Hi, we want a floor-cleaning robot in the web shop, for above-ground and flat-bottomed pools. Our customers vacuum by hand today, and the machines they could buy are dear and heavy. This one belongs at the cheap end of the middle range, so cost matters a lot. Plan for 20,000 a year. It ships by parcel, ready built apart from plugging in the lead, so it has to take a 0.8 m drop in its carton. Most returns in this trade are leaks, twisted cables and worn filters, so think about those.

The body should stay within 460 x 400 x 290 mm, not counting the cable, and under 4.5 kg dry. Our poolside box is fixed: 20 V DC for a 12 W motor, 1.4 A at peak, on a 12 m floating lead. The robot must be IP68 and work 1.5 m down in chlorinated water, with days in the sun in between. It should hold 3 litres of leaves or 0.5 kg of wet dirt, and catch sand down to 0.2 mm. Some floors dish toward the drain, with slopes up to 30 per cent, and there may be a crest or a drain cover to cross.

People will lift it out by one handle while it's still full of water, so allow 150 N there. They'll also haul it up by the cord, so 150 N there too. Emptying it must need no tools. Pools differ in shape, so the owner should be able to adjust its path and pace by hand, without an app. A child's finger must not reach the pump, even with the robot open.

# The design

## What the pool and the parcel ask

Four load cases follow from the brief:

- **Climbing:** 30 per cent is 17 degrees, so the robot must push 0.29 of its weight in water, plus drag.
- **Lifting:** 150 N on one handle, or on the cord.
- **Depth:** 1.5 m of water is 15 kPa on every seal.
- **Parcel drop:** I assume 50 g. An 0.8 kg pump then pulls with 0.8 x 9.81 x 50 = 390 N.

## One motor for suction and travel

| Layout | For | Against |
|---|---|---|
| Driven wheels and a suction pump | Pulls harder on slopes with a full basket | Second motor or a gearbox, more sealed shafts, 12 W to share |
| One-way pump with a steered jet | One propeller | Needs a mechanism to turn round at walls |
| Reversible pump with a jet at each end | One motor, no driven wheel | Modest thrust |

I take the third. The motor lies lengthwise under the crown with a propeller on each shaft end. Reversing it swaps the jet and the direction of travel. A flap covers each outlet: the jet pushes one open and suction holds the other shut.

The pump should move about 4.5 m³/h, or 1.25 kg/s. A 44 mm nozzle, less its guard bars, leaves 1,300 mm², so the jet leaves at 0.96 m/s and gives 1.25 x 0.96 = 1.2 N. The flap hinges at its lower edge and throws the jet upward, which presses the wheels down. I estimate that 0.85 N remains along the floor.

## Light enough to climb

With so little thrust, weight in water decides the slope. Two foam blocks of 60 x 160 x 20 mm displace 0.38 litres and lift with 3.8 N, less their own small weight. With the air in the hollow handles they bring the robot to an estimated 2.3 N. A 30 per cent slope then takes 2.3 x 0.29 = 0.67 N, plus about 0.17 N for wheels and brush. Without the foam, the slope alone would take about 1.7 N. The blocks sit high under the flanks, which also keeps the robot upright. The handles' screws still need seals, or water creeps in and adds weight.

## From the floor to the nozzle

Two slots, about 170 x 14 mm, have lips 9 mm above the floor. At their narrowest they total 4,400 mm², so water enters at about 0.28 m/s. Non-return flaps keep the dirt in the basket, which holds about 3.7 litres under its lid. Screens of 180 µm mesh in lid, sides and floor let the water out.

Fingers meet bars twice. The intake cages' gaps reach 5.55 mm against 5.6 for a small child's finger probe, too close for moulding tolerance, and the bars in the nozzles leave up to 7.8 mm.

## Crests and drain covers

Four free wheels, 140 mm across, stand 240 mm apart on 8 mm stainless axles. Between them the belly could ground, so two rollers hang 4.5 mm above the floor. On a rounded crest they touch before the inlet lips do. A soft brush trails between them.

## A dry pod

| Pump shaft | Value |
|---|---|
| Torque needed | 0.027 N m for both propellers + 0.009 for the seals = 0.036 N m (estimate) |
| Motor | 0.035 N m rated, 0.14 at stall |
| Reducer | none |
| Bearings | the motor's own two ball bearings |

The motor therefore runs at its rating or just over it, with no margin. Each end has two lip seals in a row. The pod's caps slide on the motor's bearing bosses, so that the seals run true to the shaft. O-rings seal both caps, the bay for the board and the cord's plug. Water pressure pushes the bay's lid onto its seat.

## Path and pace by hand

Each outlet turns 40 degrees either way, held by a squeezed foam washer, and leans the jet to one side. A slider on the flap's pin travels 19 mm and limits how far the flap opens, which sets the speed. An electric rudder would add a motor and seals.

## Lifting, opening and emptying

A handle leans 39 degrees, so a 150 N lift also tips it: 94 N x 42 mm, or 2 N m per foot. Over half a foot's width, 20 mm, that adds 99 N to the direct 58 N, about 160 N per M4 screw. A square nut spreads it over 34 mm² of the foot: 4.7 MPa.

The lower half hangs from the hinge and the latch. The latch's catch slopes 8 degrees, so that load draws the hook in. A cord pull goes through the plug and the crown plate into four screws, 38 N each. From the deck it also goes through the lead and the swivel, which must be ordered for 150 N.

To empty the robot, press the button and swing the shell up 50 degrees, where two stays click and hold it. Then lift the basket by its wire bail; its hooks let go of the axles. Two thumb catches free the lid, which with its screen is a spare part. The other screens are welded in, so the basket must be a spare too.

## Cable

The floating lead ends in a bought sealed swivel in a small float, to keep twist from building up; whether the lead can turn it is to be tested. An 8.5 mm cord runs down to a keyed plug in the pod. Inside, a carrier holds the two supply leads clear of the motor, and slack lets the bay lid out by 35 mm. The board reverses the pump on a timer, limits it to 1.4 A and stops it when blocked or dry.

## Pieces, materials and processes

At 20,000 a year moulds pay for every rigid plastic piece except the rollers, so walls are drafted and slides are kept few.

| Pieces | Material | Process |
|---|---|---|
| Shell, chassis, handles, badge, crown plate, liners, latch, float | ASA, for sun | Injection moulding |
| Wheels, caps, basket, lid | PP, lighter than water | Injection moulding; the lid round its steel screen |
| Outlet rings, flaps, sliders, bushes, catches, stays, inlet flaps, latch bracket, roller keepers | Acetal, for snaps and sliding | Injection moulding |
| Pod, caps, bay lid, socket carrier | PBT-GF30, stiff at the seals | Injection moulding |
| Propellers | PA6-GF30 | Injection moulding |
| Intake cages; pod straps | ABS; PC | Injection moulding |
| Rollers; their hubs, the cord's inner plug | PVC | Sawn pipe; injection moulding |
| Axles; bail and rods | Stainless 316 | Turned; bent or cut wire |
| Foam blocks; drain flaps and washers | PP foam; EPDM | Sawn; die-cut |
| Latch spring | Stainless 304 | Coiled |
| Control board | FR4 | Board assembly |

Motor, seals, O-rings, mesh, brush, swivel, cord set, contacts and fasteners are bought.

## Order of assembly

1. Axles, wheels, rollers, brush and drain flaps go on the chassis, then the filled-out basket clicks in.
2. Socket, motor, caps, propellers, cages and liners go on the pod. The board is plugged in, the bay shut and the pod tried with air.
3. Handles and cord are screwed to the shell. The pod is pushed onto its plug and strapped up, then foam, stays, latch and outlets follow.
4. The shell is lowered and its hinge pins are clipped. The float goes on last, and the owner only plugs in the lead.

The hinge pins come out again by their E-clips. Latch and pod straps are screwed on, so the pod can be taken out after them.

## Check against the brief

| Target | Verdict |
|---|---|
| 460 x 400 x 290 mm | Met: about 414 x 352 x 255 |
| Under 4.5 kg | Met: 4.0 kg |
| 20 V, 12 W motor, 1.4 A peak | Missed narrowly: the pump needs an estimated 0.036 N m from a motor rated at 0.035; once cured, a long warm run must confirm it |
| IP68, 1.5 m | To be tested |
| Chlorine and sun | To be tested; the acetal pieces need a long soak |
| 3 litres or 0.5 kg | Met: about 3.7 litres; 0.5 kg of wet dirt fills under 0.5 |
| Sand to 0.2 mm | Missed: the mesh is 0.18 mm, but a 0.37 mm sliding gap round the inlets can let some past |
| 30 per cent slope | Missed when full: 0.5 kg of sand raises the need to over 1.5 N. Empty, not shown: it needs 0.84 of 0.85 N, both estimates, before any drag from water and lead; thicker foam must cover that, then to be tested |
| Crests, drain covers | To be tested. Between the wheels, a cover over 9 mm high catches an inlet lip: the buyer must give its height, and the lips may need ramps |
| 150 N on handle or cord | To be tested, with hinge, latch, lead and swivel in the path |
| Emptying without tools | Met: button, bail and thumb catches work by hand |
| Path and pace by hand | Pace: to be tested. Path: weak; half-way steering may only make it drift, and a grippy liner may resist full steering; work out the side thrust against the wheels' grip, then change the angle or the wheels to suit |
| Child's finger | Missed: gaps of up to 7.8 mm in the nozzles let a small child's finger through to the propeller; once cured, to be tested with the probe |
| 0.8 m drop | To be tested |
| Low cost | Not costed; moulds and bought pieces must be quoted before release |

The weak climb with a full basket is the price of having no driven wheels, and enough foam to cure it would float the empty robot.

The model below still lacks the seals on the handles' screws and points 1 to 3. They hold up its release, as does the answer to point 4:

1. **Nozzle bars:** bring these gaps and the cages' under 5.6 mm with tolerance, then work out thrust and torque again. The empty climb has only 0.01 N to spare, so thicker foam blocks must make up for drag and for the thrust that closer bars cost.
2. **Basket:** put a soft seal round each inlet and try whether the basket still clicks in.
3. **Motor:** choose one rated above the new torque, within 12 W; it may cost more.
4. **Buyer:** is a 30 per cent climb with an empty basket enough, or are driven wheels worth their cost? And how high are the drain covers?

design.py (build123d, millimetres) builds the pieces and their assembly, and ends with product, the parts list, where each made piece names the folder of its shop programs. Its other words: bodies: what moves as one, the first standing still; joins: how the copies of a body hold; joints: a tree, each at 0 in the pose drawn; holds_by: the pair that keeps a setting, or hand, or load; stops: copies that meet at the end of a range; followers: pushed along until they touch; rolls: how it runs on the floor; springs: their two ends; cables: drawn only; order: each copy with the way it comes from, and how far; show: about six seconds of the product at work; along: threaded on before the wire is fixed; limbs: a latch, tab or flap that bends as part of its piece; yearly: how many are made in a year; spec: the ratings, loads, sizes and flows of such a product; drives: what moves each axis; tools: tool points with their payload. Part 1 of 3:

FILE: design.py
"""Jet-driven pool floor robot on four free wheels, with a swivel float on its cord.

x runs along the axles, y along the travel (the button end is at -y), z up from the floor.
The pieces of the pump and the outlets are built along their own z, which counts from the middle of the motor pod outward.
"""
import functools
import math

from build123d import *


ADD, CUT, KEEP = Mode.ADD, Mode.SUBTRACT, Mode.INTERSECT
UP, DOWN, SIDES = (0, 0, 1), (0, 0, -1), (-1, 1)
DRAFT = 1  # degrees, on moulded walls
FINE_DRAFT = 0.6  # on ribs, bosses and bores
SCREW_D, PILOT_D, CLEAR_D, BOSS_D = 2.9, 2.3, 3.3, 6.2  # thread-forming screws ST 2.9
PIN_D, PIN_TIGHT, PIN_SLIP, PIN_FREE = 3, 2.98, 3.1, 3.25  # stainless pins, and moulded holes for a light knurl of 3.1, for a headed pin and to turn in
PIN_HEAD_D, PIN_HEAD_T, PIN_GROOVE_D, PIN_CLIP_T = 5, 1, 2.3, 0.6  # headed pins, grooved for an E-clip DIN 6799 2.3
RIDGE_H = 0.3  # the energy director of an ultrasonic weld: a ridge of 90 degrees that melts into the other piece

# Wheels and axles
WHEEL_R, AXLE_Y = 70, 120
CAP_IN, CAP_RIM, CAP_TOP, CAP_WALL = 137, 168, 176, 2.4  # x of the inner edge, the outer edge and the crown
CAP_SLOTS, SLOT_W, DIMPLE_R, DIMPLE_DEEP = 9, 4, 15, 7
WHEEL_IN, WHEEL_OUT, WHEEL_STEP, WHEEL_WALL, SPOKES = 134, 165, 143, 3, 6  # the black wheel under the cap
HUB_IN, HUB_OUT, HUB_D, WEB_X = 135, 158, 18, 148
BUSH_D, BUSH_FLANGE, BUSH_PLAY, BUSH_BARB, BUSH_SLIT, BUSH_KEY = 12, 1.5, 0.3, 0.5, 14, 2
AXLE_D, AXLE_END, AXLE_SEAT, AXLE_CHAMFER = 8, 165, 133.2, 0.5
GROOVE_D, GROOVE_W, GROOVE_X = 6, 0.8, 161.3  # for an E-clip DIN 6799 6
WHEEL_TURN = (-10, 7, 1, 20)

# Shell: polar rows about an axis across the robot at POLE_Z, every 15 degrees from the crown to the nose
WALL, HALF_W, POLE_Z, ROW_STEP = 3, 130, 50, 15
SKIN = [  # radius in the middle, radius at the side, height of the spine, its half width, radius of the shoulder
    (165, 132, 23, 62, 20),
    (168, 138, 26, 63, 19),
    (177, 153, 26, 64, 19),
    (189, 174, 15, 64, 20),
    (199, 192, 8, 64, 16),
    (202, 199, 5, 59, 12),
    (202, 197, 3, 48, 9),
]
SPINE_STEP, SPINE_EDGE = 2.5, 10
RIB_X, RIB_HALF, RIB_H, RIB_END, RIB_SWEEP = 87, 16, 4.5, 72, 10  # the long rib on each flank ends at RIB_END degrees
SEAM_Z, SEAM_TOP, SEAM_END, SEAM_GAP = 75, 163, 184, 0.8  # level at the ends, an arch along the sides
SEAM_R = (SEAM_END**2 + (SEAM_TOP - SEAM_Z) ** 2) / (2 * (SEAM_TOP - SEAM_Z))
SEAM_DEEP, LEDGE_HALF, LEDGE_T = 1.3, 60, 2.5  # the seam's gap is only a groove: behind it the shell's edge lies on the chassis all round
LIP_HALF, LIP_Z = 44, 63
OVAL_Y, OVAL_L, OVAL_W, OVAL_GAP = 136.5, 49.5, 48.5, 0.15  # the outlet's opening, seen from above
BUTTON_Z, BUTTON_W, BUTTON_H = 110, 20, 22
BADGE_X, BADGE_Z, BADGE_L, BADGE_H, BADGE_T, BADGE_BORDER = 92, 90, 45, 13, 2, 1.8
PLATE_R, PLATE_T, COLLAR_R, COLLAR_Z = 38, 2, 11, 245
PLATE_SCREW_AT, PLATE_BOSS_Z, SPRUE_Y = 11, 228, 26  # four screws close round the collar take the pull on the cord
HINGE_X, HINGE_Y, HINGE_Z, KNUCKLE_R, KNUCKLE_W, KNUCKLE_TOP, EAR_W, HINGE_GRIP = 78, 205, 74, 4, 18, 79, 4, 26.8
KEEP_X, KEEP_Y, KEEP_HALF, KEEP_PLAY = 108, 92, 5, 0.5  # four posts hold basket and lid down, and keep the shell open if they aren't home

# Stays: they stop the open shell and click in there, so that the robot still stands on a slope of 10 degrees
SHELL_OPEN, STAY_R, STAY_ANGLE, STAY_PIN_D, STAY_PIN_L, TOWER_X = 50, 55, 45, 4, 18, 7.6
STAY_T, STAY_W, STAY_TOP, STAY_FOOT_T, STAY_SCREW_X = 4, 14, 149, 3, 9
CLICK_L, CLICK_W, CLICK_T, CLICK_GAP, CLICK_DEEP, CLICK_RAMP = 32, 10, 3, 3.2, 2.3, 56

# Closed-cell foam under each flank and the air in the handles bring the weight in water down to 2.3 N and keep the robot upright
FOAM_X, FOAM_Z, FOAM_W, FOAM_L, FOAM_T, FOAM_POST_Y, FOAM_HOLE = 76, 164, 60, 160, 20, 45, 7

# Handles
FOOT_X, FOOT_Y, FOOT_Z, HANDLE_LEAN, FOOT_TILT = 48.5, 63, 212.6, 39, 7.5
FOOT_L, FOOT_R, FOOT_SUNK, FOOT_FLOOR, HANDLE_WALL = 32, 20, 1, 3, 2.5
GRIP_TOP, GRIP_HALF, GRIP_START, GRIP_W, GRIP_T = 42, 71, 16, 10.5, 8.5  # an elliptic arch from GRIP_START degrees
SQUARE_NUT, SQUARE_NUT_T, NUT_SLOT, NUT_RIB = 7, 3.2, 7.15, 2  # DIN 557 M4 between two ribs

# Chassis
FLOOR_Z, NOSE_Y, NOSE_BOW, BILGE_R, BILGE_ARC, BILGE_SIDE, CORNER_R = 20, 200, 4.5, 44, 80, 6, 9
END_HALF, WAIST_HALF, WAIST_Y, FLARE_Y, TONGUE_H = 129.5, 123.3, 90, 135, 4
WINDOW_HALF, WINDOW_Z0, WINDOW_Z1 = 8.5, 33, 42  # the latch's hook catches here
CATCH_ANGLE, CATCH_PLAY = 8, 0.8  # the load draws the hook in
INLET_Y, INLET_L, INLET_W, INLET_FOOT, INLET_TOP = 75, 170, 14, 9, 42
ROLLER_Y, ROLLER_Z, ROLLER_D, ROLLER_WALL, ROLLER_L = 36, 14.5, 20, 2, 181
ROLLER_PIN_D, ROLLER_HUB_D, ROLLER_HUB_L, ROLLER_FLANGE = 4, 8, 8, 1.2
TUNNEL_HALF, TUNNEL_R, KEEPER_SCREW_X, KEEPER_T = 95, 12.5, 103, 2.5
DRAIN_Y, DRAIN_PEG_Y, DRAIN_PEG_X, DRAIN_PEG_D = 140, 122, 22, 5.6
DRAIN_L, DRAIN_W, DRAIN_T, DRAIN_R, DRAIN_AHEAD = 74, 38, 1.5, 4, 12  # the rubber flap
BRUSH_L, BRUSH_W, BRUSH_BACK, BRUSH_SCREW_X = 180, 6, 5, 93
BRISTLE_T, BRISTLE_TRAIL = 1.5, 5.5  # the bristles are 1.3 longer than the room under their back, and trail on the floor
NUBS = [(115, 156), (77, 160), (70, 160)]  # pegs for the optional side flaps

# Basket
BASKET_Z0, BASKET_Z1, BASKET_X, BASKET_Y, BASKET_WALL, BASKET_DRAFT = 31, 122, 108, 104, 2.2, 1.5
RIM_X, RIM_Y, RIM_T, LID_T, MESH_T = 114.5, 114.6, 2.5, 3, 0.25
SIDE_MESH_Z, SIDE_MESH_L, SIDE_MESH_H, MESH_LAP, FLOOR_MESH_Y, LID_MESH_Z = 81, 186, 48, 4, 30, 1.2
HOOK_X, HOOK_W, KEY_X, KEY_W, KEY_Y = 36, 12, 60, 16, 124.5  # the keys are too long to go in across the chassis
BAIL_D, BAIL_Z, BAIL_X, BAIL_R, BAIL_CORNER, BAIL_BEND, BAIL_END = 4, 113, 117.5, 122, 12, 6, 8
TAB_SCREW_Y, TAB_W, TAB_HOOK_W, TAB_BAR, TAB_SLOT, TAB_BARB, TAB_LEVER, TAB_PEG = 97, 52, 14, 2.4, 2.6, 1.1, 13, 12
CHIMNEY_TOP, ROD_Y, ROD_Z, ROD_L, ROD_CHAMFER, INLET_OPEN, INLET_HEEL = 48, 90.5, 49.5, 226, 0.5, 60, 10

# Pump
PUMP_Z, POD_R, POD_BORE, POD_END, POD_NECK, MOUTH_R, MOUTH_DEEP = 191, 27, 24.5, 52, 42.5, 28.5, 4.4
EAR_R, CAP_T, SEAL_SQUEEZED = 37, 2.5, 1.6
LEAD_IN, LEAD_IN_ANGLE, SEAL_STEP = 1.5, 20, 1.6  # each O-ring's seat begins with this cone, and a step on the cover pushes the ring past it
MOTOR_D, MOTOR_L, MOTOR_BOSS, MOTOR_BOSS_L, MOTOR_SCREW_X, BULKHEAD_T = 42, 62, 13, 7, 14.5, 3
SHAFT_D, SHAFT_CONE, SHAFT_NECK, SHAFT_FLAT, SHAFT_SHOULDER, SHAFT_THREAD, SHAFT_END = 5, 71, 4.5, 1.75, 85, 3, 95
SEAL_D, SEAL_AT, SEAL_W = 16, 57, 5
PROP_AT, PROP_L, PROP_PARTING, PROP_R, BLADES, BLADE_AT, BLADE_CAMBER, BLADE_EDGE = 74, 15, 81, 25.2, 2, 83.5, 0.9, 0.6
BLADE_ROOT, BLADE_TIP = (5, 90, 4, 1.5), (PROP_R, 28, 1.5, 1)  # radius, arc in degrees, and rise and thickness along the axis
DUCT_R, DUCT_AT, DUCT_END, CAGE_BARS, PILLAR_X = 26, 75, 85, 24, 34
TURRET_R, TURRET_BORE, TURRET_FLOOR, TURRET_SEAT, TURRET_TOP = 9, 6.9, 218, 226, 232
PLUG_TOP, PLUG_NOSE_D, PLUG_RING, PLUG_RING_SQUEEZED, CORD_START = 241, 11.4, 1.5, 1.2, 229  # the plug on the cord's inner end
SOCKET_D, SOCKET_FLAT, SOCKET_TOP, CONTACT_Y, CONTACT_D, CONTACT_PIN_D = 8, 3, 224, 1.8, 2.2, 1.5
CARRIER_IN, CARRIER_FLOOR, CARRIER_OUT, CARRIER_ARC, WIRE_D = 21.25, 22.15, 23.7, 76, 1.4  # radii about the pump's axis
BAY_X, BAY_Y, BAY_R, BAY_Z, BAY_ROOF, BAY_SCREW_X, BAY_SCREW_Y = 24.2, 20.6, 6.2, 150, 186, 30.5, (-10, 13)  # lid and board fit one way only
BOARD_L, BOARD_W, BOARD_T, BOARD_R, BOARD_Z = 44, 36, 1.6, 3, 158
BOARD_HOLES, SUPPLY_SOCKET, MOTOR_SOCKET = [(-17, -13), (17, 11)], (17, -3), (-17, 3)
STRAP_X, STRAP_Y, STRAP_Z, STRAP_W, STRAP_T = 35, 34.5, 213, 10, 2.5

# Outlets
LINER_BACK, LINER_FACE, LINER_R0, LINER_R1, LINER_KNEE, LINER_WALL, LINER_HOLE = 93.5, 96, 37.4, 42.8, 128, 2, 28.2
RING_BACK, RING_FRONT, RING_R, STEER = 98.8, 123, 36.4, 40
NOZZLE_R, NOZZLE_KNEE, NOZZLE_END, NOZZLE_WALL, GUARD_BARS, GUARD_PITCH, GUARD_T, GUARD_DEEP = 22, 118, 122.6, 1.8, 4, 9, 1.4, 10
SNAP_AT, SNAP_BARB, SNAP_Y, SNAP_W, FRICTION_R, FRICTION_T, FRICTION_SQUEEZED = 88.5, 0.6, 16, 6.4, 31, 3, 2
STEERED = (0, 20)
FLAP_R, FLAP_T, FLAP_PIN_AT, FLAP_PIN_DROP, FLAP_PIN_L, FLAP_OPEN = 34, 2, 130, 32.5, 45, 55
LEG_IN, LEG_OUT, BAR_AHEAD, BAR_DROP, BAR_R, SLIDER_W = 12, 14.6, 2, 5.3, 1.3, 5
SLIDER_CORD, SLIDER_SQUEEZED, RAMP_FALL = 1.5, 1.2, 1.4  # the slider's O-ring, and the ramp that it stops on

# Latch
LATCH_Y, LATCH_Z, LATCH_HALF, LATCH_SWING, LATCH_GRIP = -183.5, 126, 8, 4, 23.8
SPRING_Z, SPRING_SEAT, SPRING_BACK, SPRING_D, SPRING_WIRE, SPRING_FREE, SPRING_COILS = 102, -193.7, -177, 6.5, 0.6, 25, 8
BRACKET_X, BRACKET_Y, BRACKET_Z, BRACKET_T = 40, -181, 122, 2.5

# Cord and float
CORD_D, CORD_RISE, CORD_BEND_R, CORD_BEND, CORD_HEADING, FLOAT_SPIN = 8.5, 299, 30, 66, 35, -24
FLOAT_AT, LOBE_X, LOBE_R, WAIST_R, FLOAT_H, FLOAT_LID, FLOAT_WALL, FLOAT_HUB, FLOAT_EDGE = 76, 62, 24, 13, 46, 5, 2, 15, 1.5
SWIVEL_D, SWIVEL_L, LEAD_D = 20, 28, 7
LEAD_HOLE, FLOAT_CROSS_X = 15, 18  # the lead and its 13 mm plug pass through the middle; two cross walls shut the air in the lobes


def sin(degrees):
    return math.sin(math.radians(degrees))


def cos(degrees):
    return math.cos(math.radians(degrees))


def tan(degrees):
    return math.tan(math.radians(degrees))


def ease(t):
    t = min(max(t, 0), 1)
    return t * t * (3 - 2 * t)


def outline(points, plane=Plane.XZ):
    """A flat face through points of a plane; for a revolve they are (radius, z)."""
    return Face(Wire.make_polygon([plane.from_local_coords(p) for p in points]))


def post(at, way, d, length, draft=FINE_DRAFT):
    """A boss or core pin that is d across at its foot and narrows along way."""
    plane = Plane(at, z_dir=way)
    return Solid.make_cone(d / 2, d / 2 - length * tan(draft), length, plane) if draft else Solid.make_cylinder(d / 2, length, plane)


def brick(x0, x1, y0, y1, z0, z1):
    return Solid.make_box(abs(x1 - x0), abs(y1 - y0), abs(z1 - z0), Plane((min(x0, x1), min(y0, y1), min(z0, z1))))


def rounded_wire(x, y, half_x, half_y, z, r):
    wire = Wire.make_polygon([(x + a * half_x, y + b * half_y, z) for a, b in ((-1, -1), (1, -1), (1, 1), (-1, 1))])
    return wire.fillet_2d(r, wire.vertices()) if r else wire


def pad(x, y, half_x, half_y, z0, z1, r=0, draft=FINE_DRAFT):
    """A block with round corners that has its size at z0 and narrows toward z1."""
    less = abs(z1 - z0) * tan(draft)
    return Solid.make_loft([rounded_wire(x, y, half_x, half_y, z0, r), rounded_wire(x, y, half_x - less, half_y - less, z1, r and r - less)], ruled=True)


def across(points, x0, x1):
    """An outline of (y, z) points, drawn out from x0 to x1."""
    return Solid.extrude(outline(points, Plane.YZ.offset(x0)), (x1 - x0, 0, 0))


def fin(points, x, half, z0):
    """A rib with an outline of (y, z) points about x, drafted from z0 upward."""
    return across(points, x - half - 1, x + half + 1) & pad(x, 0, half, 250, z0, z0 + 50)


def pin_hole(x0, x1, y, z, d):
    return post((min(x0, x1), y, z), (1, 0, 0), d, abs(x1 - x0), 0)


def pilot(at, way, depth):
    """A cored hole for a thread-forming screw, with its lead-in."""
    return post(at, way, PILOT_D + 0.1, depth).fuse(post(at, way, SCREW_D + 0.3, 0.5, 45))


def ridge(points, z=0, way=1):
    """An energy director on a weld face at z, along a straight or smooth line through (x, y) points."""
    sections = []
    for k, point in enumerate(points):
        along = Vector(points[min(k + 1, len(points) - 1)]) - Vector(points[max(k - 1, 0)])
        plane = Plane((*point, z), x_dir=(0, 0, way), z_dir=along)
        sections.append(outline([(-0.1, -RIDGE_H - 0.1), (RIDGE_H, 0), (-0.1, RIDGE_H + 0.1)], plane).outer_wire())
    return Solid.make_loft(sections)


# ---------------------------------------------------------------- the skin

def skin_row(angle):
    """The row of SKIN at any angle, on a smooth curve through the listed ones."""
    rows = [SKIN[1], *SKIN, [2 * b - a for a, b in zip(*SKIN[-2:])]]
    k = min(int(abs(angle) / ROW_STEP), len(SKIN) - 2)
    t = abs(angle) / ROW_STEP - k
    return [b + t * (c - a + t * (2 * a - 5 * b + 4 * c - d + t * (3 * (b - c) + d - a))) / 2 for a, b, c, d in zip(*rows[k:k + 4])]


def skin_radius(x, angle):
    """Distance of the shell's top from the pole: the crowned flank, the spine and the rib."""
    middle, side, spine, half, _ = skin_row(angle)
    x, full = abs(x), 1 - (1 - min(max((RIB_END - abs(angle)) / 18, 0), 1)) ** 2
    flank = middle - (middle - side) * (x / HALF_W) ** 2
    spine = SPINE_STEP * ease((half - x) / SPINE_EDGE + 0.5) + (spine - SPINE_STEP) * max(1 - (x / half) ** 2, 0) ** 1.5
    off = (x - RIB_X + RIB_SWEEP * (angle / RIB_END) ** 4) / (RIB_HALF * (0.6 + 0.4 * full))
    return flank + spine + RIB_H * full * max(1 - off * off, 0) ** 2


def nose_y(x, z):
    """y of the shell's front at x and z."""
    y = NOSE_Y
    for _ in range(20):
        y = math.sqrt(skin_radius(x, math.degrees(math.atan2(y, z - POLE_Z))) ** 2 - (z - POLE_Z) ** 2)
    return -y


def skin_section(angle, depth):
    """The shell's section at an angle from the crown, depth under its outside."""
    shoulder = skin_row(angle)[4]
    flat, points = HALF_W - shoulder, []
    for k in range(29):
        points.append((flat * k / 28, skin_radius(flat * k / 28, angle)))
    for turn in (15, 30, 45, 60, 75, 90):
        x = flat + shoulder * sin(turn)
        points.append((x, skin_radius(x, angle) - shoulder * (1 - cos(turn))))
    points += [(HALF_W, points[-1][1] - drop) for drop in (4, 9, 16, 26, 40)]
    points = [(-x, r) for x, r in points[:0:-1]] + points

    def place(x, r):
        y, z = r * sin(angle), POLE_Z + r * cos(angle)
        over_seam = z - SEAM_TOP + SEAM_R - math.sqrt(SEAM_R**2 - y * y)
        return Vector(x * (1 - over_seam * tan(1.5) / HALF_W), y, z)

    under = []
    for k, (x, r) in enumerate(points):
        (x0, r0), (x1, r1) = points[max(k - 1, 0)], points[min(k + 1, len(points) - 1)]
        step = math.hypot(x1 - x0, r1 - r0)
        under.append(place(x + depth * (r1 - r0) / step, r - depth * (x1 - x0) / step))
    steps = [14, 10, 7, 5, 4] + [4] * 68 + [4, 5, 7, 10, 14]
    top = Edge.make_spline(under, parameters=[sum(steps[:k]) for k in range(len(under))])
    a, b = (Vector(p.X, (20 - depth) * sin(angle), POLE_Z + (20 - depth) * cos(angle)) for p in (under[-1], under[0]))
    return Wire([top, Edge.make_line(under[-1], a), Edge.make_line(a, b), Edge.make_line(b, under[0])])


@functools.cache
def dome(depth):
    """The solid under the shell's skin, depth inside it."""
    return Solid.make_loft([skin_section(angle, depth) for angle in range(-88, 89, 4)])


def under_seam(lift, half=260):
    """All that lies under the seam between shell and chassis, raised by lift."""
    z, x = SEAM_Z + lift, -half
    arch = Edge.make_three_point_arc((x, -SEAM_END, z), (x, 0, SEAM_TOP + lift), (x, SEAM_END, z))
    rest = Wire.make_polygon([(x, SEAM_END, z), (x, 300, z), (x, 300, -60), (x, -300, -60), (x, -300, z), (x, -SEAM_END, z)], close=False)
    lip_r = (LIP_HALF**2 + (SEAM_Z - LIP_Z) ** 2) / (2 * (SEAM_Z - LIP_Z))
    lip = post((0, -310, LIP_Z + lip_r), (0, 1, 0), 2 * (lip_r - lift), 122, 0)
    return Solid.extrude(Face(Wire([arch, *rest.edges()])), (2 * half, 0, 0)).cut(lip)


def oval(end, less=0):
    """The upright opening for the outlet at one end."""
    full = lambda v, a: math.copysign(abs(v) ** (2 / (2.5 if a > 180 else 2.1)), v)  # fuller toward the crown
    points = [((OVAL_W - less) * full(cos(a), a), end * (OVAL_Y + (OVAL_L - less) * full(sin(a), a)), 125) for a in range(10, 360, 20)]
    return Solid.extrude(Face(Wire([Edge.make_spline(points, periodic=True)])), (0, 0, 130))


def button_oval(more=0, drop=0):
    plane = Plane((0, -215, BUTTON_Z - drop), x_dir=(0, 0, 1), z_dir=(0, 1, 0))
    return Solid.extrude(Face(Wire([Edge.make_ellipse(BUTTON_H + more + drop, BUTTON_W + more, plane)])), (0, 35, 0))


def foot_place(end):
    """Where a foot lies in its handle: x along the foot, y away from the shell."""
    return Pos(end * FOOT_Y, 0) * Rot(0, 0, -end * FOOT_TILT)


def handle_place(side):
    return Plane((side * FOOT_X, 0, FOOT_Z), x_dir=(0, 1, 0), z_dir=(cos(HANDLE_LEAN), 0, -side * sin(HANDLE_LEAN))).location


def foot_seat(side, end):
    """The flat on the shell under a handle's foot, z out of the shell."""
    return Plane(handle_place(side) * foot_place(end) * Rot(-90, 0, 0))


def over_seat(seat, depth, more):
    """The upright room over a foot's seat, which is a little wider downhill."""
    downhill = seat.y_dir * math.copysign(0.9, -seat.y_dir.Z)
    rim = Edge.make_ellipse(FOOT_L + more, FOOT_R + more + 0.9, seat).translate(downhill - Vector(0, 0, depth / seat.z_dir.Z))
    return Solid.extrude(Face(Wire([rim])), (0, 0, 25))


def badge_plane():
    at = lambda dx, dz: Vector(BADGE_X + dx, nose_y(BADGE_X + dx, BADGE_Z + dz), BADGE_Z + dz)
    along = at(20, 0) - at(-20, 0)
    return Plane(at(0, 0), x_dir=along, z_dir=along.cross(at(0, 6) - at(0, -6))).offset(-1.2)


def stay_pin_at(turn):
    """(y, z) of a stay's pin as the shell meets it when opened by turn."""
    return HINGE_Y - STAY_R * cos(STAY_ANGLE - turn), HINGE_Z + STAY_R * sin(STAY_ANGLE - turn)


SEATS = [foot_seat(side, end) for side in SIDES for end in SIDES]
STRAP_SCREWS = [(side * STRAP_X, end * STRAP_Y) for end in SIDES for side in SIDES]
PLATE_SCREWS = [(side * PLATE_SCREW_AT, end * PLATE_SCREW_AT) for end in SIDES for side in SIDES]
STAY_Y, STAY_Z = stay_pin_at(SHELL_OPEN)
STAY_SCREWS = [(side * HINGE_X + way * STAY_SCREW_X, STAY_Y) for side in SIDES for way in SIDES]
FOAM_POSTS = [(side * FOAM_X, end * FOAM_POST_Y) for side in SIDES for end in SIDES]
KEEP_POSTS = [(side * KEEP_X, end * KEEP_Y) for side in SIDES for end in SIDES]


@functools.cache
def make_shell():
    with BuildPart() as inside:  # bosses, saddles and pads under the skin
        for x, y in STRAP_SCREWS:
            add(post((x, y, STRAP_Z), UP, BOSS_D, 30, -FINE_DRAFT))
        for end in SIDES:
            saddle = pad(0, end * STRAP_Y, STRAP_X - 1, 0.7, STRAP_Z + 0.5, 245, draft=-FINE_DRAFT)
            add(saddle.cut(post((0, -60, PUMP_Z), (0, 1, 0), 2 * POD_R, 120, 0)))
        add(post((0, 0, TURRET_TOP - 6), UP, 2 * TURRET_R + 4, 20, -DRAFT).cut(post((0, 0, TURRET_TOP - 6), UP, 2 * TURRET_R + 0.8, 20)))
        add([post((x, y, PLATE_BOSS_Z - 2.5), UP, BOSS_D + 4.4, 15, -DRAFT) for x, y in PLATE_SCREWS])
        for side in SIDES:
            add(post((side * BRACKET_X, BRACKET_Y, BRACKET_Z), UP, BOSS_D, 40, -FINE_DRAFT))
            add(pad(side * BRACKET_X, BRACKET_Y - 9, 0.8, 7, BRACKET_Z + 1, 160, draft=-FINE_DRAFT))
            add(pad(side * HINGE_X, STAY_Y, STAY_SCREW_X, 0.8, STAY_TOP + 0.5, 180, draft=-FINE_DRAFT))
        for x, y in STAY_SCREWS:
            add([post((x, y, STAY_TOP), UP, BOSS_D + 0.6, 30, -FINE_DRAFT), pad(x, y, 0.8, 20, STAY_TOP + 0.5, 190, draft=-FINE_DRAFT)])
        for x, y in FOAM_POSTS:  # a cross with a shoulder over the foam and a peg under it
            add([pad(x, y, a, b, z, 210, draft=-FINE_DRAFT) for a, b, z in ((3.1, 0.6, FOAM_Z), (0.6, 3.1, FOAM_Z), (0.85, 12, FOAM_Z + FOAM_T))])
            add(post((x, y, FOAM_Z - 3), UP, PIN_D, 48, -FINE_DRAFT))
        add([over_seat(seat, WALL, 2.8) for seat in SEATS])
    with BuildPart() as knuckle:  # a barrel on three gussets
        x = HINGE_X - KNUCKLE_W / 2
        with BuildSketch(Plane.YZ.offset(x)):
            Polygon((NOSE_Y - 3, KNUCKLE_TOP), (NOSE_Y - 2.5, SEAM_Z + 1), (HINGE_Y - 2.5, SEAM_Z + 1), (HINGE_Y, HINGE_Z), (HINGE_Y + 3.4, HINGE_Z + 1), (HINGE_Y + 2.4, KNUCKLE_TOP), align=None)
        extrude(amount=KNUCKLE_W, taper=FINE_DRAFT)
        add(post((x, HINGE_Y, HINGE_Z), (1, 0, 0), 2 * KNUCKLE_R, KNUCKLE_W))
        gusset = [(NOSE_Y - 8, KNUCKLE_TOP + 24), (NOSE_Y - 2.8, KNUCKLE_TOP - 0.6), (HINGE_Y + 2.2, KNUCKLE_TOP - 0.6)]
        add([fin(gusset, HINGE_X + k * (KNUCKLE_W / 2 - 2.2), 2.1, KNUCKLE_TOP - 1) for k in (-1, 0, 1)])
        add(pin_hole(0, HALF_W, HINGE_Y, HINGE_Z, PIN_FREE), mode=CUT)
    with BuildPart() as shell:
        add([dome(0).cut(under_seam(0)), dome(SEAM_DEEP).cut(under_seam(-SEAM_GAP))])
        add(dome(WALL).cut(*inside.part.solids()), mode=CUT)
        for x, y in KEEP_POSTS:  # crosses
            along, athwart = (pad(x, y, a, b, BASKET_Z1 + LID_T + KEEP_PLAY, 200, draft=-FINE_DRAFT) for a, b in ((0.5, KEEP_HALF), (KEEP_HALF, 0.5)))
            add(along.fuse(athwart) & dome(SEAM_DEEP))
        add([oval(-1), oval(1), button_oval(0.4, 0.5), *(over_seat(seat, 0, 0.4) for seat in SEATS)], mode=CUT)
        holes = [post((0, 0, TURRET_TOP), UP, 2 * TURRET_BORE + 1.2, 15, 0)]
        holes += [post(seat.offset(-WALL / 2).origin - Vector(0, 0, 6), UP, 5.6, 12, 0) for seat in SEATS]
        holes += [pilot((x, y, z), UP, depth) for screws, z, depth in ((STRAP_SCREWS, STRAP_Z, 9), (STAY_SCREWS, STAY_TOP, 15)) for x, y in screws]
        holes += [pilot((side * BRACKET_X, BRACKET_Y, BRACKET_Z), UP, 14) for side in SIDES]
        for x, y in PLATE_SCREWS:
            holes += [post((x, y, PLATE_BOSS_Z), UP, BOSS_D + 0.5, 15, -DRAFT), post((x, y, PLATE_BOSS_Z), DOWN, CLEAR_D, 3, 0)]
        add(holes, mode=CUT)
        with BuildSketch(badge_plane()):
            SlotOverall(BADGE_L + 0.3, BADGE_H + 0.3)
        extrude(amount=4, dir=(0, -1, 0), mode=CUT)
        add([knuckle.part, knuckle.part.mirror(Plane.YZ)])
    return shell.part


CLICK_Y, CLICK_ROOT = STAY_Y - STAY_PIN_D / 2 - 0.7, STAY_Z + CLICK_L  # the spring finger's face and its root


def make_stay():
    """A hook that hangs in the shell. Open, the pin lies on it, and the fingers' noses hold some 3.5 N m against the shell's 0.7."""
    seat, tip, under = STAY_Z - STAY_PIN_D / 2, STAY_Z + 0.7, STAY_TOP - STAY_FOOT_T
    nose, back, inner = CLICK_Y + 0.5 + CLICK_DEEP, CLICK_Y - CLICK_T, CLICK_Y - CLICK_T - CLICK_GAP
    knee, outer, bend = tip + (nose - CLICK_Y) / tan(CLICK_RAMP), inner - STAY_W, CLICK_ROOT + CLICK_GAP / 2
    arm = [(STAY_Y + 8, under + 1), (STAY_Y - 8, under + 1), (outer, bend + 8), (outer, seat), (inner - 6, seat - 12), (STAY_Y - 4, seat - 12), (STAY_Y + 5, seat - 4),
           (STAY_Y + 5, seat + 1.5), (STAY_Y + 3.5, seat + 1.5), (STAY_Y + 2, seat), (inner, seat), (inner, bend + 1), (CLICK_Y - 1, bend + 1)]
    finger = [(inner - 6, bend), (back, bend), (back, knee + 9), (back + 1.5, knee + 1), (back + 1.5, tip), (CLICK_Y, tip), (nose, knee), (nose, knee + 1), (CLICK_Y, knee + 9), (CLICK_Y, bend + CLICK_T), (inner - 6, bend + CLICK_T)]
    with BuildPart() as stay:
        with BuildSketch(Plane.YZ):
            Polygon(*arm, align=None)
            fillet(vertices().sort_by_distance((inner, seat, 0))[0], 2)
        extrude(amount=STAY_T / 2, both=True)
        with BuildSketch(Plane.YZ):
            Polygon(*finger, align=None)
            fillet(vertices().sort_by_distance((back, bend, 0))[0], 1.4)
        extrude(amount=CLICK_W / 2, both=True, taper=FINE_DRAFT)
        add([Plane.YZ.location * pad(STAY_Y, STAY_TOP, 10, STAY_FOOT_T + 0.1, 0, side * (STAY_SCREW_X + 4.5)) for side in SIDES])
        split(bisect_by=Plane.XY.offset(STAY_TOP), keep=Keep.BOTTOM)
        add([post((side * STAY_SCREW_X, STAY_Y, STAY_TOP), DOWN, CLEAR_D, 4, 0) for side in SIDES], mode=CUT)
    return stay.part


def make_buoyancy_block():
    with BuildPart() as block:
        with BuildSketch():
            Rectangle(FOAM_W, FOAM_L)
            with Locations((0, -FOAM_POST_Y), (0, FOAM_POST_Y)):
                Circle(FOAM_HOLE / 2, mode=CUT)
        extrude(amount=FOAM_T)
    return block.part


def make_handle_half():
    """Half of a hollow handle; two of them, welded, shut in a square nut in each foot. Each carries the weld's ridges for one end."""
    def body(less, floor):
        with BuildPart() as foot:
            with BuildSketch(Plane.XY):
                Ellipse(FOOT_L - less, FOOT_R - less)
                split(bisect_by=Plane.XZ, keep=Keep.TOP)
            revolve(axis=Axis.X)
        lean = tan(FINE_DRAFT) * (FOOT_R + 5)
        egg = (Pos(0, -FOOT_SUNK) * Rot(-20, 0, 0) * foot.part) & across([(floor, 0), (floor + lean, FOOT_R + 5), (40, FOOT_R + 5), (40, 0)], -40, 40)
        angles = [GRIP_START + (180 - 2 * GRIP_START) * k / 14 for k in range(15)]
        planes = [Plane((GRIP_HALF * cos(a), GRIP_TOP * sin(a), 0), x_dir=UP, z_dir=(-GRIP_HALF * sin(a), GRIP_TOP * cos(a), 0)) for a in angles]
        with BuildPart() as whole:
            arcs = [Edge.make_ellipse(GRIP_W - less, GRIP_T - less, plane, -90, 90) for plane in planes]
            add(Solid.make_loft([Wire([arc, Edge.make_line(arc @ 1, arc @ 0)]) for arc in arcs]))
            add([foot_place(end) * egg for end in SIDES])
        return whole.part

    with BuildPart() as pocket:  # for the nut
        for side in SIDES:
            add(pad(side * (NUT_SLOT + NUT_RIB) / 2, 4.6, NUT_RIB / 2, 3.5, 0, FOOT_R, draft=-FINE_DRAFT))
        add(pad(0, FOOT_FLOOR + 4.3, 4, 0.7, 0, FOOT_R, draft=-FINE_DRAFT))
        add(pad(0, FOOT_FLOOR + 2, 0.6, 2.5, NUT_SLOT / 2, FOOT_R, draft=-FINE_DRAFT))
    pegs = [(foot_place(end) * Pos(end * 15, FOOT_FLOOR + 1.6)).position for end in SIDES]
    ribs = [foot_place(end) * pocket.part for end in SIDES] + [post(at, UP, 4.4, FOOT_R, -FINE_DRAFT) for at in pegs]

    def on_grip(a, out):
        at = Vector(GRIP_HALF * cos(a), GRIP_TOP * sin(a)) + Vector(GRIP_TOP * cos(a), GRIP_HALF * sin(a)).normalized() * out * (GRIP_T - HANDLE_WALL / 2)
        return at.X, at.Y

    def on_foot(x, y):
        return tuple((foot_place(1) * Pos(x, y)).position)[:2]

    weld = [[on_grip(start + (88 - start) * k / 8, out) for k in range(9)] for out, start in ((1, 20), (-1, 36))]
    weld += [[on_foot((FOOT_L - HANDLE_WALL / 2) * cos(a), (FOOT_R - HANDLE_WALL / 2) * sin(a) - FOOT_SUNK) for a in arc] for arc in (range(12, 61, 8), range(112, 169, 8))]
    weld += [[on_foot(side * x, FOOT_FLOOR / 2) for x in (3, FOOT_L - 4)] for side in SIDES]
    with BuildPart() as half:
        add(body(0, 0))
        add(body(HANDLE_WALL, FOOT_FLOOR).cut(*ribs), mode=CUT)
        add([foot_place(end) * post((0, -1, 0), (0, 1, 0), 4.4, 12, 0) for end in SIDES], mode=CUT)
        add(post(pegs[0], UP, 2.2, 3), mode=CUT)
        add([post(pegs[1], DOWN, 2.1, 2.5, 2), *(ridge(line, 0, -1) for line in weld)])
    return half.part


def make_badge():
    with BuildPart() as badge:
        with BuildSketch():
            SlotOverall(BADGE_L, BADGE_H)
        extrude(amount=BADGE_T, taper=8)
        with BuildSketch(Plane.XY.offset(BADGE_T)):
            SlotOverall(BADGE_L - 2 * BADGE_BORDER, BADGE_H - 2 * BADGE_BORDER)
        extrude(amount=-0.4, taper=8, mode=CUT)
        add([ridge([(end * (BADGE_L / 2 - 5), side * BADGE_H / 4) for end in SIDES], 0, -1) for side in SIDES])
    return badge.part


COLLAR_UNDER = PLUG_TOP + 0.2


def make_crown_plate():
    """The saddle-shaped plate round the cord; its collar holds the pod's plug down and takes the pull on the cord."""
    foot, under = COLLAR_Z - 5.8, Pos(0, 0, 0.05) * dome(0)
    with BuildPart() as plate:
        add(post((0, 0, 215), UP, 2 * PLATE_R, 40, 0) & (Pos(0, 0, PLATE_T) * dome(0)))
        with BuildSketch(Plane.XZ):
            Polygon((0, foot - 6), (COLLAR_R + 1, foot - 6), (COLLAR_R + 0.6, foot), (COLLAR_R - 2.4, COLLAR_Z), (0, COLLAR_Z), align=None)
            fillet(vertices().sort_by_distance((COLLAR_R, COLLAR_Z, 0))[0], 1.5)
        revolve(axis=Axis.Z)
        add(under, mode=CUT)
        add([post((0, 0, COLLAR_UNDER), DOWN, 2 * TURRET_BORE + 0.6, 10, -6), post((0, 0, COLLAR_Z), DOWN, CORD_D + 0.6, 6)], mode=CUT)
        add(post((0, SPRUE_Y, 230), UP, 8, 15, 0) & (Pos(0, 0, 0.6) * dome(0)), mode=CUT)  # room for the shell's sprue mark
        for x, y in PLATE_SCREWS:  # screwed from inside the shell
            add(post((x, y, PLATE_BOSS_Z), UP, BOSS_D - 0.2, 15, -FINE_DRAFT) & (Pos(0, 0, 1) * dome(0)))
            add(pilot((x, y, PLATE_BOSS_Z), UP, 7.5), mode=CUT)
    return plate.part


# ---------------------------------------------------------------- the latch

def bilge_y(z, depth):
    """y of the middle of the chassis' rounded front at a height, depth under its outside."""
    r = BILGE_R - depth
    return -(NOSE_Y + (z - SEAM_Z) * tan(DRAFT) - BILGE_R + math.sqrt(r * r - (max(FLOOR_Z + BILGE_R - z, 0) * sin(BILGE_ARC)) ** 2))


def behind_nose(z, by):
    return nose_y(0, z) + by, z


def behind_bilge(z, by):
    return bilge_y(z, WALL) + by, z


def catch_at(y, under=0):
    """A point on the upper edge of the chassis' window, which falls toward the inside."""
    return y, WINDOW_Z1 - under - (y - bilge_y(WINDOW_Z1, 0)) * tan(CATCH_ANGLE)


def make_latch():
    """The oval button, its pivot and the long hook that catches in the chassis."""
    tip, eye = bilge_y(WINDOW_Z1 - CATCH_PLAY, 0) + 0.2, 3.2
    face = Plane((0, nose_y(0, SPRING_Z), SPRING_Z), x_dir=(1, 0, 0), z_dir=(0, -10, nose_y(0, SPRING_Z + 5) - nose_y(0, SPRING_Z - 5)))
    dimple = lambda r: Solid.make_sphere(r, Plane(face.offset(14).origin), angle1=-90)
    hook = [catch_at(bilge_y(WINDOW_Z1 - 1, WALL) + 0.6, CATCH_PLAY), catch_at(tip, CATCH_PLAY), catch_at(tip, CATCH_PLAY + 0.8),
            (bilge_y(WINDOW_Z0 + 0.8, 0) + 0.2, WINDOW_Z0 + 0.8), (bilge_y(WINDOW_Z0, 0) + 3, WINDOW_Z0 + 0.8)]
    stem = [behind_nose(96, 2), behind_nose(91, 2), behind_nose(90.5, WALL + 0.1), behind_nose(83, WALL + 0.1), behind_bilge(72, 0.8), behind_bilge(58, 0.8), *hook,
            behind_bilge(45, 4), behind_bilge(58, 4), behind_bilge(72, 4), behind_nose(84, 6.3), behind_nose(96, 5.5)]
    root = across([behind_nose(93, 1), behind_nose(86, 1), behind_nose(86, 4.5), behind_nose(93, 4.5)], 0.3 - LATCH_HALF, LATCH_HALF - 0.3)
    with BuildPart() as ribs:
        with BuildSketch(Plane.YZ):
            with BuildLine():
                Polyline((LATCH_Y, LATCH_Z + eye), behind_nose(LATCH_Z + eye + 0.2, 2), behind_nose(120, 2), behind_nose(111, 2), behind_nose(102, 3), behind_nose(92, 2), behind_nose(84, 5),
                         behind_bilge(72, 2), behind_bilge(58, 2), behind_bilge(44, 2), behind_bilge(44.2, 5.5), behind_bilge(58, 8), (LATCH_Y - 4, 90), (LATCH_Y - 4, LATCH_Z - eye - 0.4), (LATCH_Y, LATCH_Z - eye))
                ThreePointArc((LATCH_Y, LATCH_Z - eye), (LATCH_Y + eye, LATCH_Z), (LATCH_Y, LATCH_Z + eye))
            make_face()
        extrude(amount=LATCH_HALF, both=True)
        add(Compound([Rot(-90, 0, 0) * pad(side * (LATCH_HALF - 1.55), -90, 1.25, 60, -NOSE_Y, LATCH_Y + 5) for side in SIDES]), mode=KEEP)
    with BuildPart() as latch:
        add((dome(0) & button_oval()).cut(dome(WALL).cut(root)))
        add(dimple(20) & (face * brick(-20, 20, -20, 20, -10, -2.2)))
        add([across(stem, -10, 10) & (Rot(-90, 0, 0) * pad(0, -70, LATCH_HALF, 50, -180, -205)), ribs.part])
        add([post((0, SPRING_SEAT, SPRING_Z), (0, -1, 0), SPRING_D + 1.5, 2.6, -DRAFT), post((0, SPRING_SEAT, SPRING_Z), (0, 1, 0), 4, 8)])
        add([dimple(17.5), pin_hole(-10, 10, LATCH_Y, LATCH_Z, PIN_FREE)], mode=CUT)
    return latch.part


def make_latch_bracket():
    under, peg_end = BRACKET_Z - BRACKET_T, SPRING_SEAT + 8 + (LATCH_Z - SPRING_Z + 2) * sin(LATCH_SWING)
    with BuildPart() as bracket:
        with BuildSketch(Plane.XY.offset(BRACKET_Z)):
            with Locations((0, BRACKET_Y + 2)):
                RectangleRounded(2 * BRACKET_X + 10, 13, 3)
            with Locations((-BRACKET_X, BRACKET_Y), (BRACKET_X, BRACKET_Y)):
                Circle(CLEAR_D / 2, mode=CUT)
        extrude(amount=-BRACKET_T)
        add(pad(0, SPRING_BACK + 1.5, 7, 1.5 + 0.2, under, SPRING_Z - 6))
        add(pad(0, SPRING_BACK + 2.4, BRACKET_X - 8, 1.1, under, under - 6))
        add(post((0, SPRING_BACK + 0.5, SPRING_Z), (0, -1, 0), 4, SPRING_BACK + 0.5 - peg_end))
        for side in SIDES:
            x0, x1 = side * (LATCH_HALF - 0.2), side * (LATCH_HALF + 3.8)
            add(across([(LATCH_Y - 1.5, BRACKET_Z), (LATCH_Y + 9, BRACKET_Z), (LATCH_Y + 3, LATCH_Z + 1), (LATCH_Y - 3.1, LATCH_Z)], x0, x1))
            add(pin_hole(x0, x1, LATCH_Y, LATCH_Z, 6.4))
        add(pin_hole(-15, 15, LATCH_Y, LATCH_Z, PIN_SLIP), mode=CUT)
    return bracket.part


def make_tube(outer, inner, length):
    with BuildPart() as tube:
        with BuildSketch():
            Circle(outer / 2)
            Circle(inner / 2, mode=CUT)
        extrude(amount=length)
    return tube.part


def make_latch_spring():
    return make_tube(SPRING_D, SPRING_D - 2 * SPRING_WIRE, SPRING_BACK - SPRING_SEAT)


# ---------------------------------------------------------------- the chassis

def tub_section(z, less_x, less_y):
    """The chassis' outline at a height: bowed ends, round corners and a waist between the wheels."""
    grow = (z - SEAM_Z) * tan(DRAFT)
    w, waist, y = END_HALF + grow - less_x, WAIST_HALF + grow - less_x, NOSE_Y + grow - less_y
    x1, y1, mid = w - CORNER_R, y - NOSE_BOW, (WAIST_Y + FLARE_Y) / 2
    slope = 2 * NOSE_BOW / x1
    half = [[(-x1, -y1), (0, -y - NOSE_BOW), (x1, -y1)], [(x1, -y1), (w - 4, -y1 + 5 * slope), (w, -y1 + 4.5), (w, -y1 + CORNER_R)], [(w, -y1 + CORNER_R), (w, -FLARE_Y)],
            [(w, -FLARE_Y), (w, -mid), (waist, -mid), (waist, -WAIST_Y)], [(waist, -WAIST_Y), (waist, WAIST_Y)], [(waist, WAIST_Y), (waist, mid), (w, mid), (w, FLARE_Y)],
            [(w, FLARE_Y), (w, y1 - CORNER_R)], [(w, y1 - CORNER_R), (w, y1 - 4.5), (w - 4, y1 - 5 * slope), (x1, y1)]]
    return Wire([Edge.make_bezier(*[(s * a, s * b, z) for a, b in poles]) for s in (1, -1) for poles in half])


@functools.cache
def tub(depth):
    """The solid inside the chassis' outside, depth under it."""
    knee = FLOOR_Z + BILGE_R
    rows = [(knee - (BILGE_R - depth) * sin(a) / sin(BILGE_ARC), BILGE_SIDE - (BILGE_SIDE - depth) * cos(a), BILGE_R - (BILGE_R - depth) * cos(a)) for a in range(BILGE_ARC, -1, -10)]
    bilge = Solid.make_loft([tub_section(*row) for row in rows])
    return bilge.fuse(Solid.make_loft([tub_section(z, depth, depth) for z in (knee, SEAM_TOP + 12 + depth)], ruled=True))


def tunnel(y, more):
    """The hood over a roller."""
    r, x = TUNNEL_R + more, TUNNEL_HALF + more
    return pin_hole(-x - 1, x + 1, y, ROLLER_Z, 2 * r) & pad(0, y, x + 0.1, r + 2, FLOOR_Z - 0.5 + more / 2, 40)


def seam_band(side):
    """The ledge along a side that the shell's edge meets."""
    def arch(x, thick):
        r, z, a = SEAM_R, SEAM_TOP - SEAM_GAP - SEAM_R, math.degrees(math.asin((FLARE_Y + 5) / SEAM_R))
        at = lambda radius, angle: (x, radius * sin(angle), z + radius * cos(angle))
        return Wire([Edge.make_three_point_arc(at(r + 2, -a), at(r + 2, 0), at(r + 2, a)), Edge.make_line(at(r + 2, a), at(r - thick, a)),
                     Edge.make_three_point_arc(at(r - thick, a), at(r - thick, 0), at(r - thick, -a)), Edge.make_line(at(r - thick, -a), at(r + 2, -a))])
    return Solid.make_loft([arch(side * (WAIST_HALF - 1), 5), arch(side * (HALF_W - 0.3), 3)], ruled=True) & under_seam(-SEAM_GAP)


def end_ledge(end):
    """The ledge at an end, where the shell's spine stands out over the chassis' wall."""
    edge = [(x, end * (-nose_y(x, SEAM_Z) - SEAM_DEEP), 0) for x in (LEDGE_HALF * k / 4 for k in range(-4, 5))]
    back = [edge[-1], (LEDGE_HALF, end * (NOSE_Y - 10), 0), (-LEDGE_HALF, end * (NOSE_Y - 10), 0), edge[0]]
    plan = Solid.extrude(Face(Wire([Edge.make_spline(edge), *Wire.make_polygon(back, close=False).edges()])), (0, 0, SEAM_Z + 5))
    return (plan & under_seam(-SEAM_GAP)).cut(under_seam(-SEAM_GAP - LEDGE_T))


KEEPER_SCREWS = [(side * KEEPER_SCREW_X, end * ROLLER_Y) for end in SIDES for side in SIDES]
DRAIN_SCREWS = [(side * DRAIN_PEG_X, end * DRAIN_PEG_Y) for end in SIDES for side in SIDES]
DRAIN_SLOTS = [(x, end * DRAIN_Y) for end in SIDES for x in (-22, 0, 22)]
DRAIN_PEG_Z = FLOOR_Z - DRAIN_T + 0.2
BRUSH_SCREWS = [(side * BRUSH_SCREW_X, 0) for side in SIDES]
PIN_Y, PIN_Z = stay_pin_at(0)

@functools.cache
def make_chassis():
    with BuildPart() as rim:  # how high the walls go: the seam, and a tongue inside the shell's sides
        add(under_seam(-SEAM_GAP))
        add(under_seam(TONGUE_H) & brick(-140, 140, -WAIST_Y + 5, WAIST_Y - 5, 100, 200))
    with BuildPart() as inside:
        for end in SIDES:
            add(tunnel(end * ROLLER_Y, 2.6))
            add(pad(0, end * INLET_Y, INLET_L / 2 + 2.4, INLET_W / 2 + 2.4, FLOOR_Z, INLET_TOP, 5.4, DRAFT))
        for x in (-BASKET_X + 14, -45, 0, 45, BASKET_X - 14):  # the basket stands on these ribs, and drains between the tunnels
            add([pad(x, end * (BASKET_Y + ROLLER_Y) / 2, 1, (BASKET_Y - ROLLER_Y) / 2 + 4, FLOOR_Z, BASKET_Z0) for end in SIDES])
        add([post((x, y, FLOOR_Z), UP, BOSS_D + 0.2, BASKET_Z0 - FLOOR_Z - 0.5) for x, y in KEEPER_SCREWS + DRAIN_SCREWS])
        add([post((x, y, FLOOR_Z), UP, BOSS_D + 0.2, WALL + 4) for x, y in BRUSH_SCREWS])
    tower = [(PIN_Y - 9, FLOOR_Z + 1), (NOSE_Y, FLOOR_Z + 1), (NOSE_Y, HINGE_Z - 4), (NOSE_Y - 12, HINGE_Z - 3), (PIN_Y + 6, PIN_Z + 3), (PIN_Y + 2, PIN_Z + 6.5), (PIN_Y - 3, PIN_Z + 6.5), (PIN_Y - 6, PIN_Z + 3)]
    with BuildPart() as towers:  # two ribs carry each stay's pin
        for x in (side * HINGE_X + way * TOWER_X for side in SIDES for way in SIDES):
            add(across(tower, x - 3, x + 3) & pad(x, 0, 2.2, 250, FLOOR_Z, PIN_Z + 10))
        add(tub(WALL - 1), mode=KEEP)
        add(pin_hole(-HALF_W, HALF_W, PIN_Y, PIN_Z, STAY_PIN_D - PIN_D + PIN_TIGHT), mode=CUT)
    with BuildPart() as ear:
        with BuildSketch(Plane.YZ):
            with Locations((HINGE_Y, HINGE_Z)):
                Circle(KNUCKLE_R)
            Polygon((NOSE_Y - 3, HINGE_Z), (NOSE_Y - 3.2, HINGE_Z - 16), (HINGE_Y + 3.3, HINGE_Z - 2.1), (HINGE_Y, HINGE_Z), align=None)
            with Locations((HINGE_Y, HINGE_Z)):
                Circle(PIN_SLIP / 2, mode=CUT)
        extrude(amount=EAR_W / 2, both=True)
    ear_x = KNUCKLE_W / 2 + 0.3 + EAR_W / 2
    with BuildPart() as chassis:
        add(tub(0) & rim.part)
        add([seam_band(side) for side in SIDES] + [end_ledge(end) for end in SIDES])
        add([post((side * (WAIST_HALF - 1), end * AXLE_Y, WHEEL_R), (side, 0, 0), 15, AXLE_SEAT - WAIST_HALF + 1, DRAFT) for side in SIDES for end in SIDES])
        add(tub(WALL).cut(inside.part), mode=CUT)
        with Locations([(side * HINGE_X + way * ear_x, 0, 0) for side in SIDES for way in SIDES]):
            add(ear.part)
        add(towers.part)
        channel = pad(0, 0, BRUSH_L / 2 + 0.3, BRUSH_W / 2 + 0.1, FLOOR_Z, FLOOR_Z - BRUSH_BACK - 1, draft=-FINE_DRAFT)
        ends = [post((x, y, FLOOR_Z + 0.5), DOWN, BOSS_D + 0.2, BRUSH_BACK + 0.5) for x, y in BRUSH_SCREWS]
        under = [pad(0, 0, BRUSH_L / 2 + 2.25, BRUSH_W / 2 + 2.25, FLOOR_Z + 0.5, FLOOR_Z - BRUSH_BACK + 1, 2).fuse(*ends).cut(channel)]
        under += [pad(0, end * INLET_Y, INLET_L / 2 + 2.4, INLET_W / 2 + 2.4, FLOOR_Z + 0.5, INLET_FOOT, 5.4, DRAFT) for end in SIDES]  # the lips bring the suction down to the floor
        under += [post((x, y, FLOOR_Z + 0.5), DOWN, DRAIN_PEG_D, FLOOR_Z + 0.5 - DRAIN_PEG_Z) for x, y in DRAIN_SCREWS]
        under += [post((s * x, s * y, FLOOR_Z + 1.5), DOWN, 5, 5, 12) for x, y in NUBS for s in SIDES]
        add(under)
        cuts = [across([(-200, WINDOW_Z0), (-180, WINDOW_Z0), catch_at(-180), catch_at(-200)], -WINDOW_HALF, WINDOW_HALF)]
        for end in SIDES:
            cuts += [tunnel(end * ROLLER_Y, 0), pin_hole(-140, 140, end * AXLE_Y, WHEEL_R, AXLE_D + 0.2)]
            cuts.append(pad(0, end * INLET_Y, INLET_L / 2 + 0.15, INLET_W / 2 + 0.15, INLET_FOOT - 1, INLET_TOP + 1, 3, DRAFT))
        cuts += [pad(x, y, 9, 7, FLOOR_Z - 1, FLOOR_Z + WALL + 1, 3, DRAFT) for x, y in DRAIN_SLOTS]
        cuts += [pilot((x, y, FLOOR_Z), UP, 8.3) for x, y in KEEPER_SCREWS] + [pilot((x, y, DRAIN_PEG_Z), UP, 10) for x, y in DRAIN_SCREWS]
        cuts += [pilot((x, y, FLOOR_Z - BRUSH_BACK), UP, 9.6) for x, y in BRUSH_SCREWS]
        add(cuts, mode=CUT)
    return chassis.part


def make_drain_flap():  # opens when the robot is lifted out
    with BuildPart() as flap:
        with BuildSketch():
            with Locations((0, DRAIN_AHEAD)):
                RectangleRounded(DRAIN_L, DRAIN_W, DRAIN_R)
            with Locations((-DRAIN_PEG_X, 0), (DRAIN_PEG_X, 0)):
                Circle(DRAIN_PEG_D / 2, mode=CUT)
        extrude(amount=DRAIN_T)
    return flap.part


def make_roller():
    return make_tube(ROLLER_D, ROLLER_D - 2 * ROLLER_WALL, ROLLER_L)


def make_roller_hub():
    """A bearing on three spokes, cemented into each end of a roller; z = 0 lies on the tube's end, and the tube floods through it."""
    rim, hub, bore, end = ROLLER_D / 2 - ROLLER_WALL - 0.03, ROLLER_HUB_D / 2, ROLLER_PIN_D / 2 + 0.15, ROLLER_HUB_L - ROLLER_FLANGE
    with BuildPart() as insert:
        revolve(outline([(rim - 1.5, -ROLLER_FLANGE), (rim + 1.5, -ROLLER_FLANGE), (rim + 1.5, 0), (rim, 0), (rim - 0.07, end - 0.5), (rim - 0.5, end), (rim - 1.35, end)]), Axis.Z)
        revolve(outline([(bore + 0.4, -ROLLER_FLANGE), (hub, -ROLLER_FLANGE), (hub - 0.1, end), (bore + 0.08, end), (bore, 0.4 - ROLLER_FLANGE)]), Axis.Z)
        with PolarLocations((rim + hub - 1.5) / 2, 3):
            add(pad(0, 0, (rim - hub) / 2, 0.8, -ROLLER_FLANGE, end - 1))
    return insert.part


def make_roller_keeper():
    """A pin that a roller turns on, on a plate that ends well above the roller's tread, with a slotted foot; z points into the roller and y up."""
    r, foot, reach, face, tip = ROLLER_PIN_D / 2, FLOOR_Z - ROLLER_Z, KEEPER_SCREW_X - TUNNEL_HALF, KEEPER_T + 0.4, KEEPER_T + ROLLER_HUB_L
    with BuildPart() as keeper:
        with BuildSketch():
            Circle(5)
            Polygon((-4.6, -1.9), (4.6, -1.9), (7.3, foot - KEEPER_T), (7.3, foot + 4), (-7.3, foot + 4), (-7.3, foot - KEEPER_T), align=None)
        extrude(amount=KEEPER_T)
        revolve(outline([(0, KEEPER_T), (r + 1.8, KEEPER_T), (r + 1.6, face), (r, face), (r - 0.08, tip - 0.6), (r - 0.6, tip), (0, tip)]), Axis.Z)
        add(pad(0, foot - KEEPER_T / 2, 7.2, KEEPER_T / 2 + 0.04, 0, -reach - 5))
        with BuildSketch(Plane.XZ):
            with Locations((0, -reach - 5)):
                SlotCenterToCenter(10, CLEAR_D, rotation=90)
        extrude(amount=-2 * foot, mode=CUT)
    return keeper.part


def make_brush():
    """Its bristles are so fine that they press on the floor with about 0.2 N, and no harder when a crest bends them further."""
    t = BRISTLE_T / 2
    with BuildPart() as brush:
        Box(BRUSH_L, BRUSH_W, BRUSH_BACK, align=(Align.CENTER, Align.CENTER, Align.MAX))
        with BuildSketch(Plane.YZ):
            with BuildLine():
                front, back = (TangentArc((y, -BRUSH_BACK), (BRISTLE_TRAIL + y, -FLOOR_Z), tangent=(0, -1)) for y in (-t, t))
                Line(front @ 0, back @ 0)
                Line(front @ 1, back @ 1)
            make_face()
        extrude(amount=BRUSH_L / 2 - 4, both=True)
    return brush.part


# ---------------------------------------------------------------- the wheels: z is the distance from the robot's middle

CAP_BORE = WHEEL_R - CAP_WALL


def cap_section(depth):
    """Half of the cap's section, depth under its outside, filled down to the axis."""
    r, edge, crown, floor = WHEEL_R - depth, CAP_RIM - depth, CAP_TOP - depth, CAP_TOP - DIMPLE_DEEP - depth
    top_r, start = r - (edge - CAP_IN) * tan(FINE_DRAFT), CAP_IN - depth
    with BuildSketch(Plane.XZ) as section:
        with BuildLine():
            Polyline((top_r, edge), (r, start), (0, start), (0, floor), (DIMPLE_R - 8 + depth / 2, floor), (DIMPLE_R + depth / 2, crown))
            ThreePointArc((DIMPLE_R + depth / 2, crown), (42, crown - 2.8), (top_r, edge))
        make_face()
        fillet([v for v in section.vertices() if v.Y > edge - 0.1 and v.X > 40], max(2 - depth / 2, 0.6))
        fillet([v for v in section.vertices() if 1 < v.X < 30], 3)
    return section.sketch


def make_wheel_cap():
    with BuildPart() as cap:
        revolve(cap_section(0), Axis.Z)
        revolve(cap_section(CAP_WALL), Axis.Z, mode=CUT)
        # the bead that snaps behind the wheel's step
        revolve(outline([(CAP_BORE + 0.5, WHEEL_STEP - 4), (CAP_BORE + 0.5, WHEEL_STEP - 0.1), (CAP_BORE - 0.8, WHEEL_STEP - 0.1), (CAP_BORE - 0.8, WHEEL_STEP - 1)]), Axis.Z)
        with BuildSketch(Plane.XY.offset(CAP_RIM - 3.5)):
            with PolarLocations((WHEEL_R + 14) / 2 + 1, CAP_SLOTS):
                SlotOverall(WHEEL_R + 2, SLOT_W)
        extrude(amount=15, taper=-DRAFT, mode=CUT)
        with PolarLocations(0, CAP_SLOTS):
            add(post((WHEEL_R + 2, 0, CAP_IN - 1), UP, 5.4, 30, -1.2), mode=CUT)
    return cap.part


def make_wheel():
    """Six spokes and a web between hub and rim."""
    rim, lean = CAP_BORE - 0.2, tan(FINE_DRAFT)
    bore, hub, inner = BUSH_D / 2, HUB_D / 2, rim - WHEEL_WALL - 0.4
    section = [(bore + (HUB_OUT - HUB_IN) * lean, HUB_IN), (hub - 0.2, HUB_IN), (hub, WEB_X), (inner - 0.3, WEB_X), (inner, WHEEL_IN), (rim - 0.9, WHEEL_IN), (rim - 0.75, WHEEL_STEP), (rim, WHEEL_STEP),
               (rim - (WHEEL_OUT - WHEEL_STEP) * lean, WHEEL_OUT - 0.8), (rim - 1, WHEEL_OUT), (inner + 0.2, WHEEL_OUT), (inner - 0.1, WEB_X + WHEEL_WALL), (hub, WEB_X + WHEEL_WALL),
               (hub - 0.2, HUB_OUT), (bore, HUB_OUT)]
    middle, half = (hub + inner) / 2, (inner - hub) / 2 + 1
    with BuildPart() as wheel:
        revolve(outline(section), Axis.Z)
        with PolarLocations(0, SPOKES):
            add([pad(middle, 0, half, 1.1, WEB_X + 1, HUB_IN + 1), pad(middle, 0, half, 1.1, WEB_X + 1, HUB_OUT - 1)])
        with PolarLocations(52, SPOKES, 180 / SPOKES):  # they let the air out and the water in
            add(post((0, 0, WEB_X - 1), UP, 10, 5, DRAFT), mode=CUT)
        add(pad(0, 0, bore + 1.5, BUSH_KEY / 2 + 0.15, HUB_IN, HUB_IN + 3), mode=CUT)
    return wheel.part
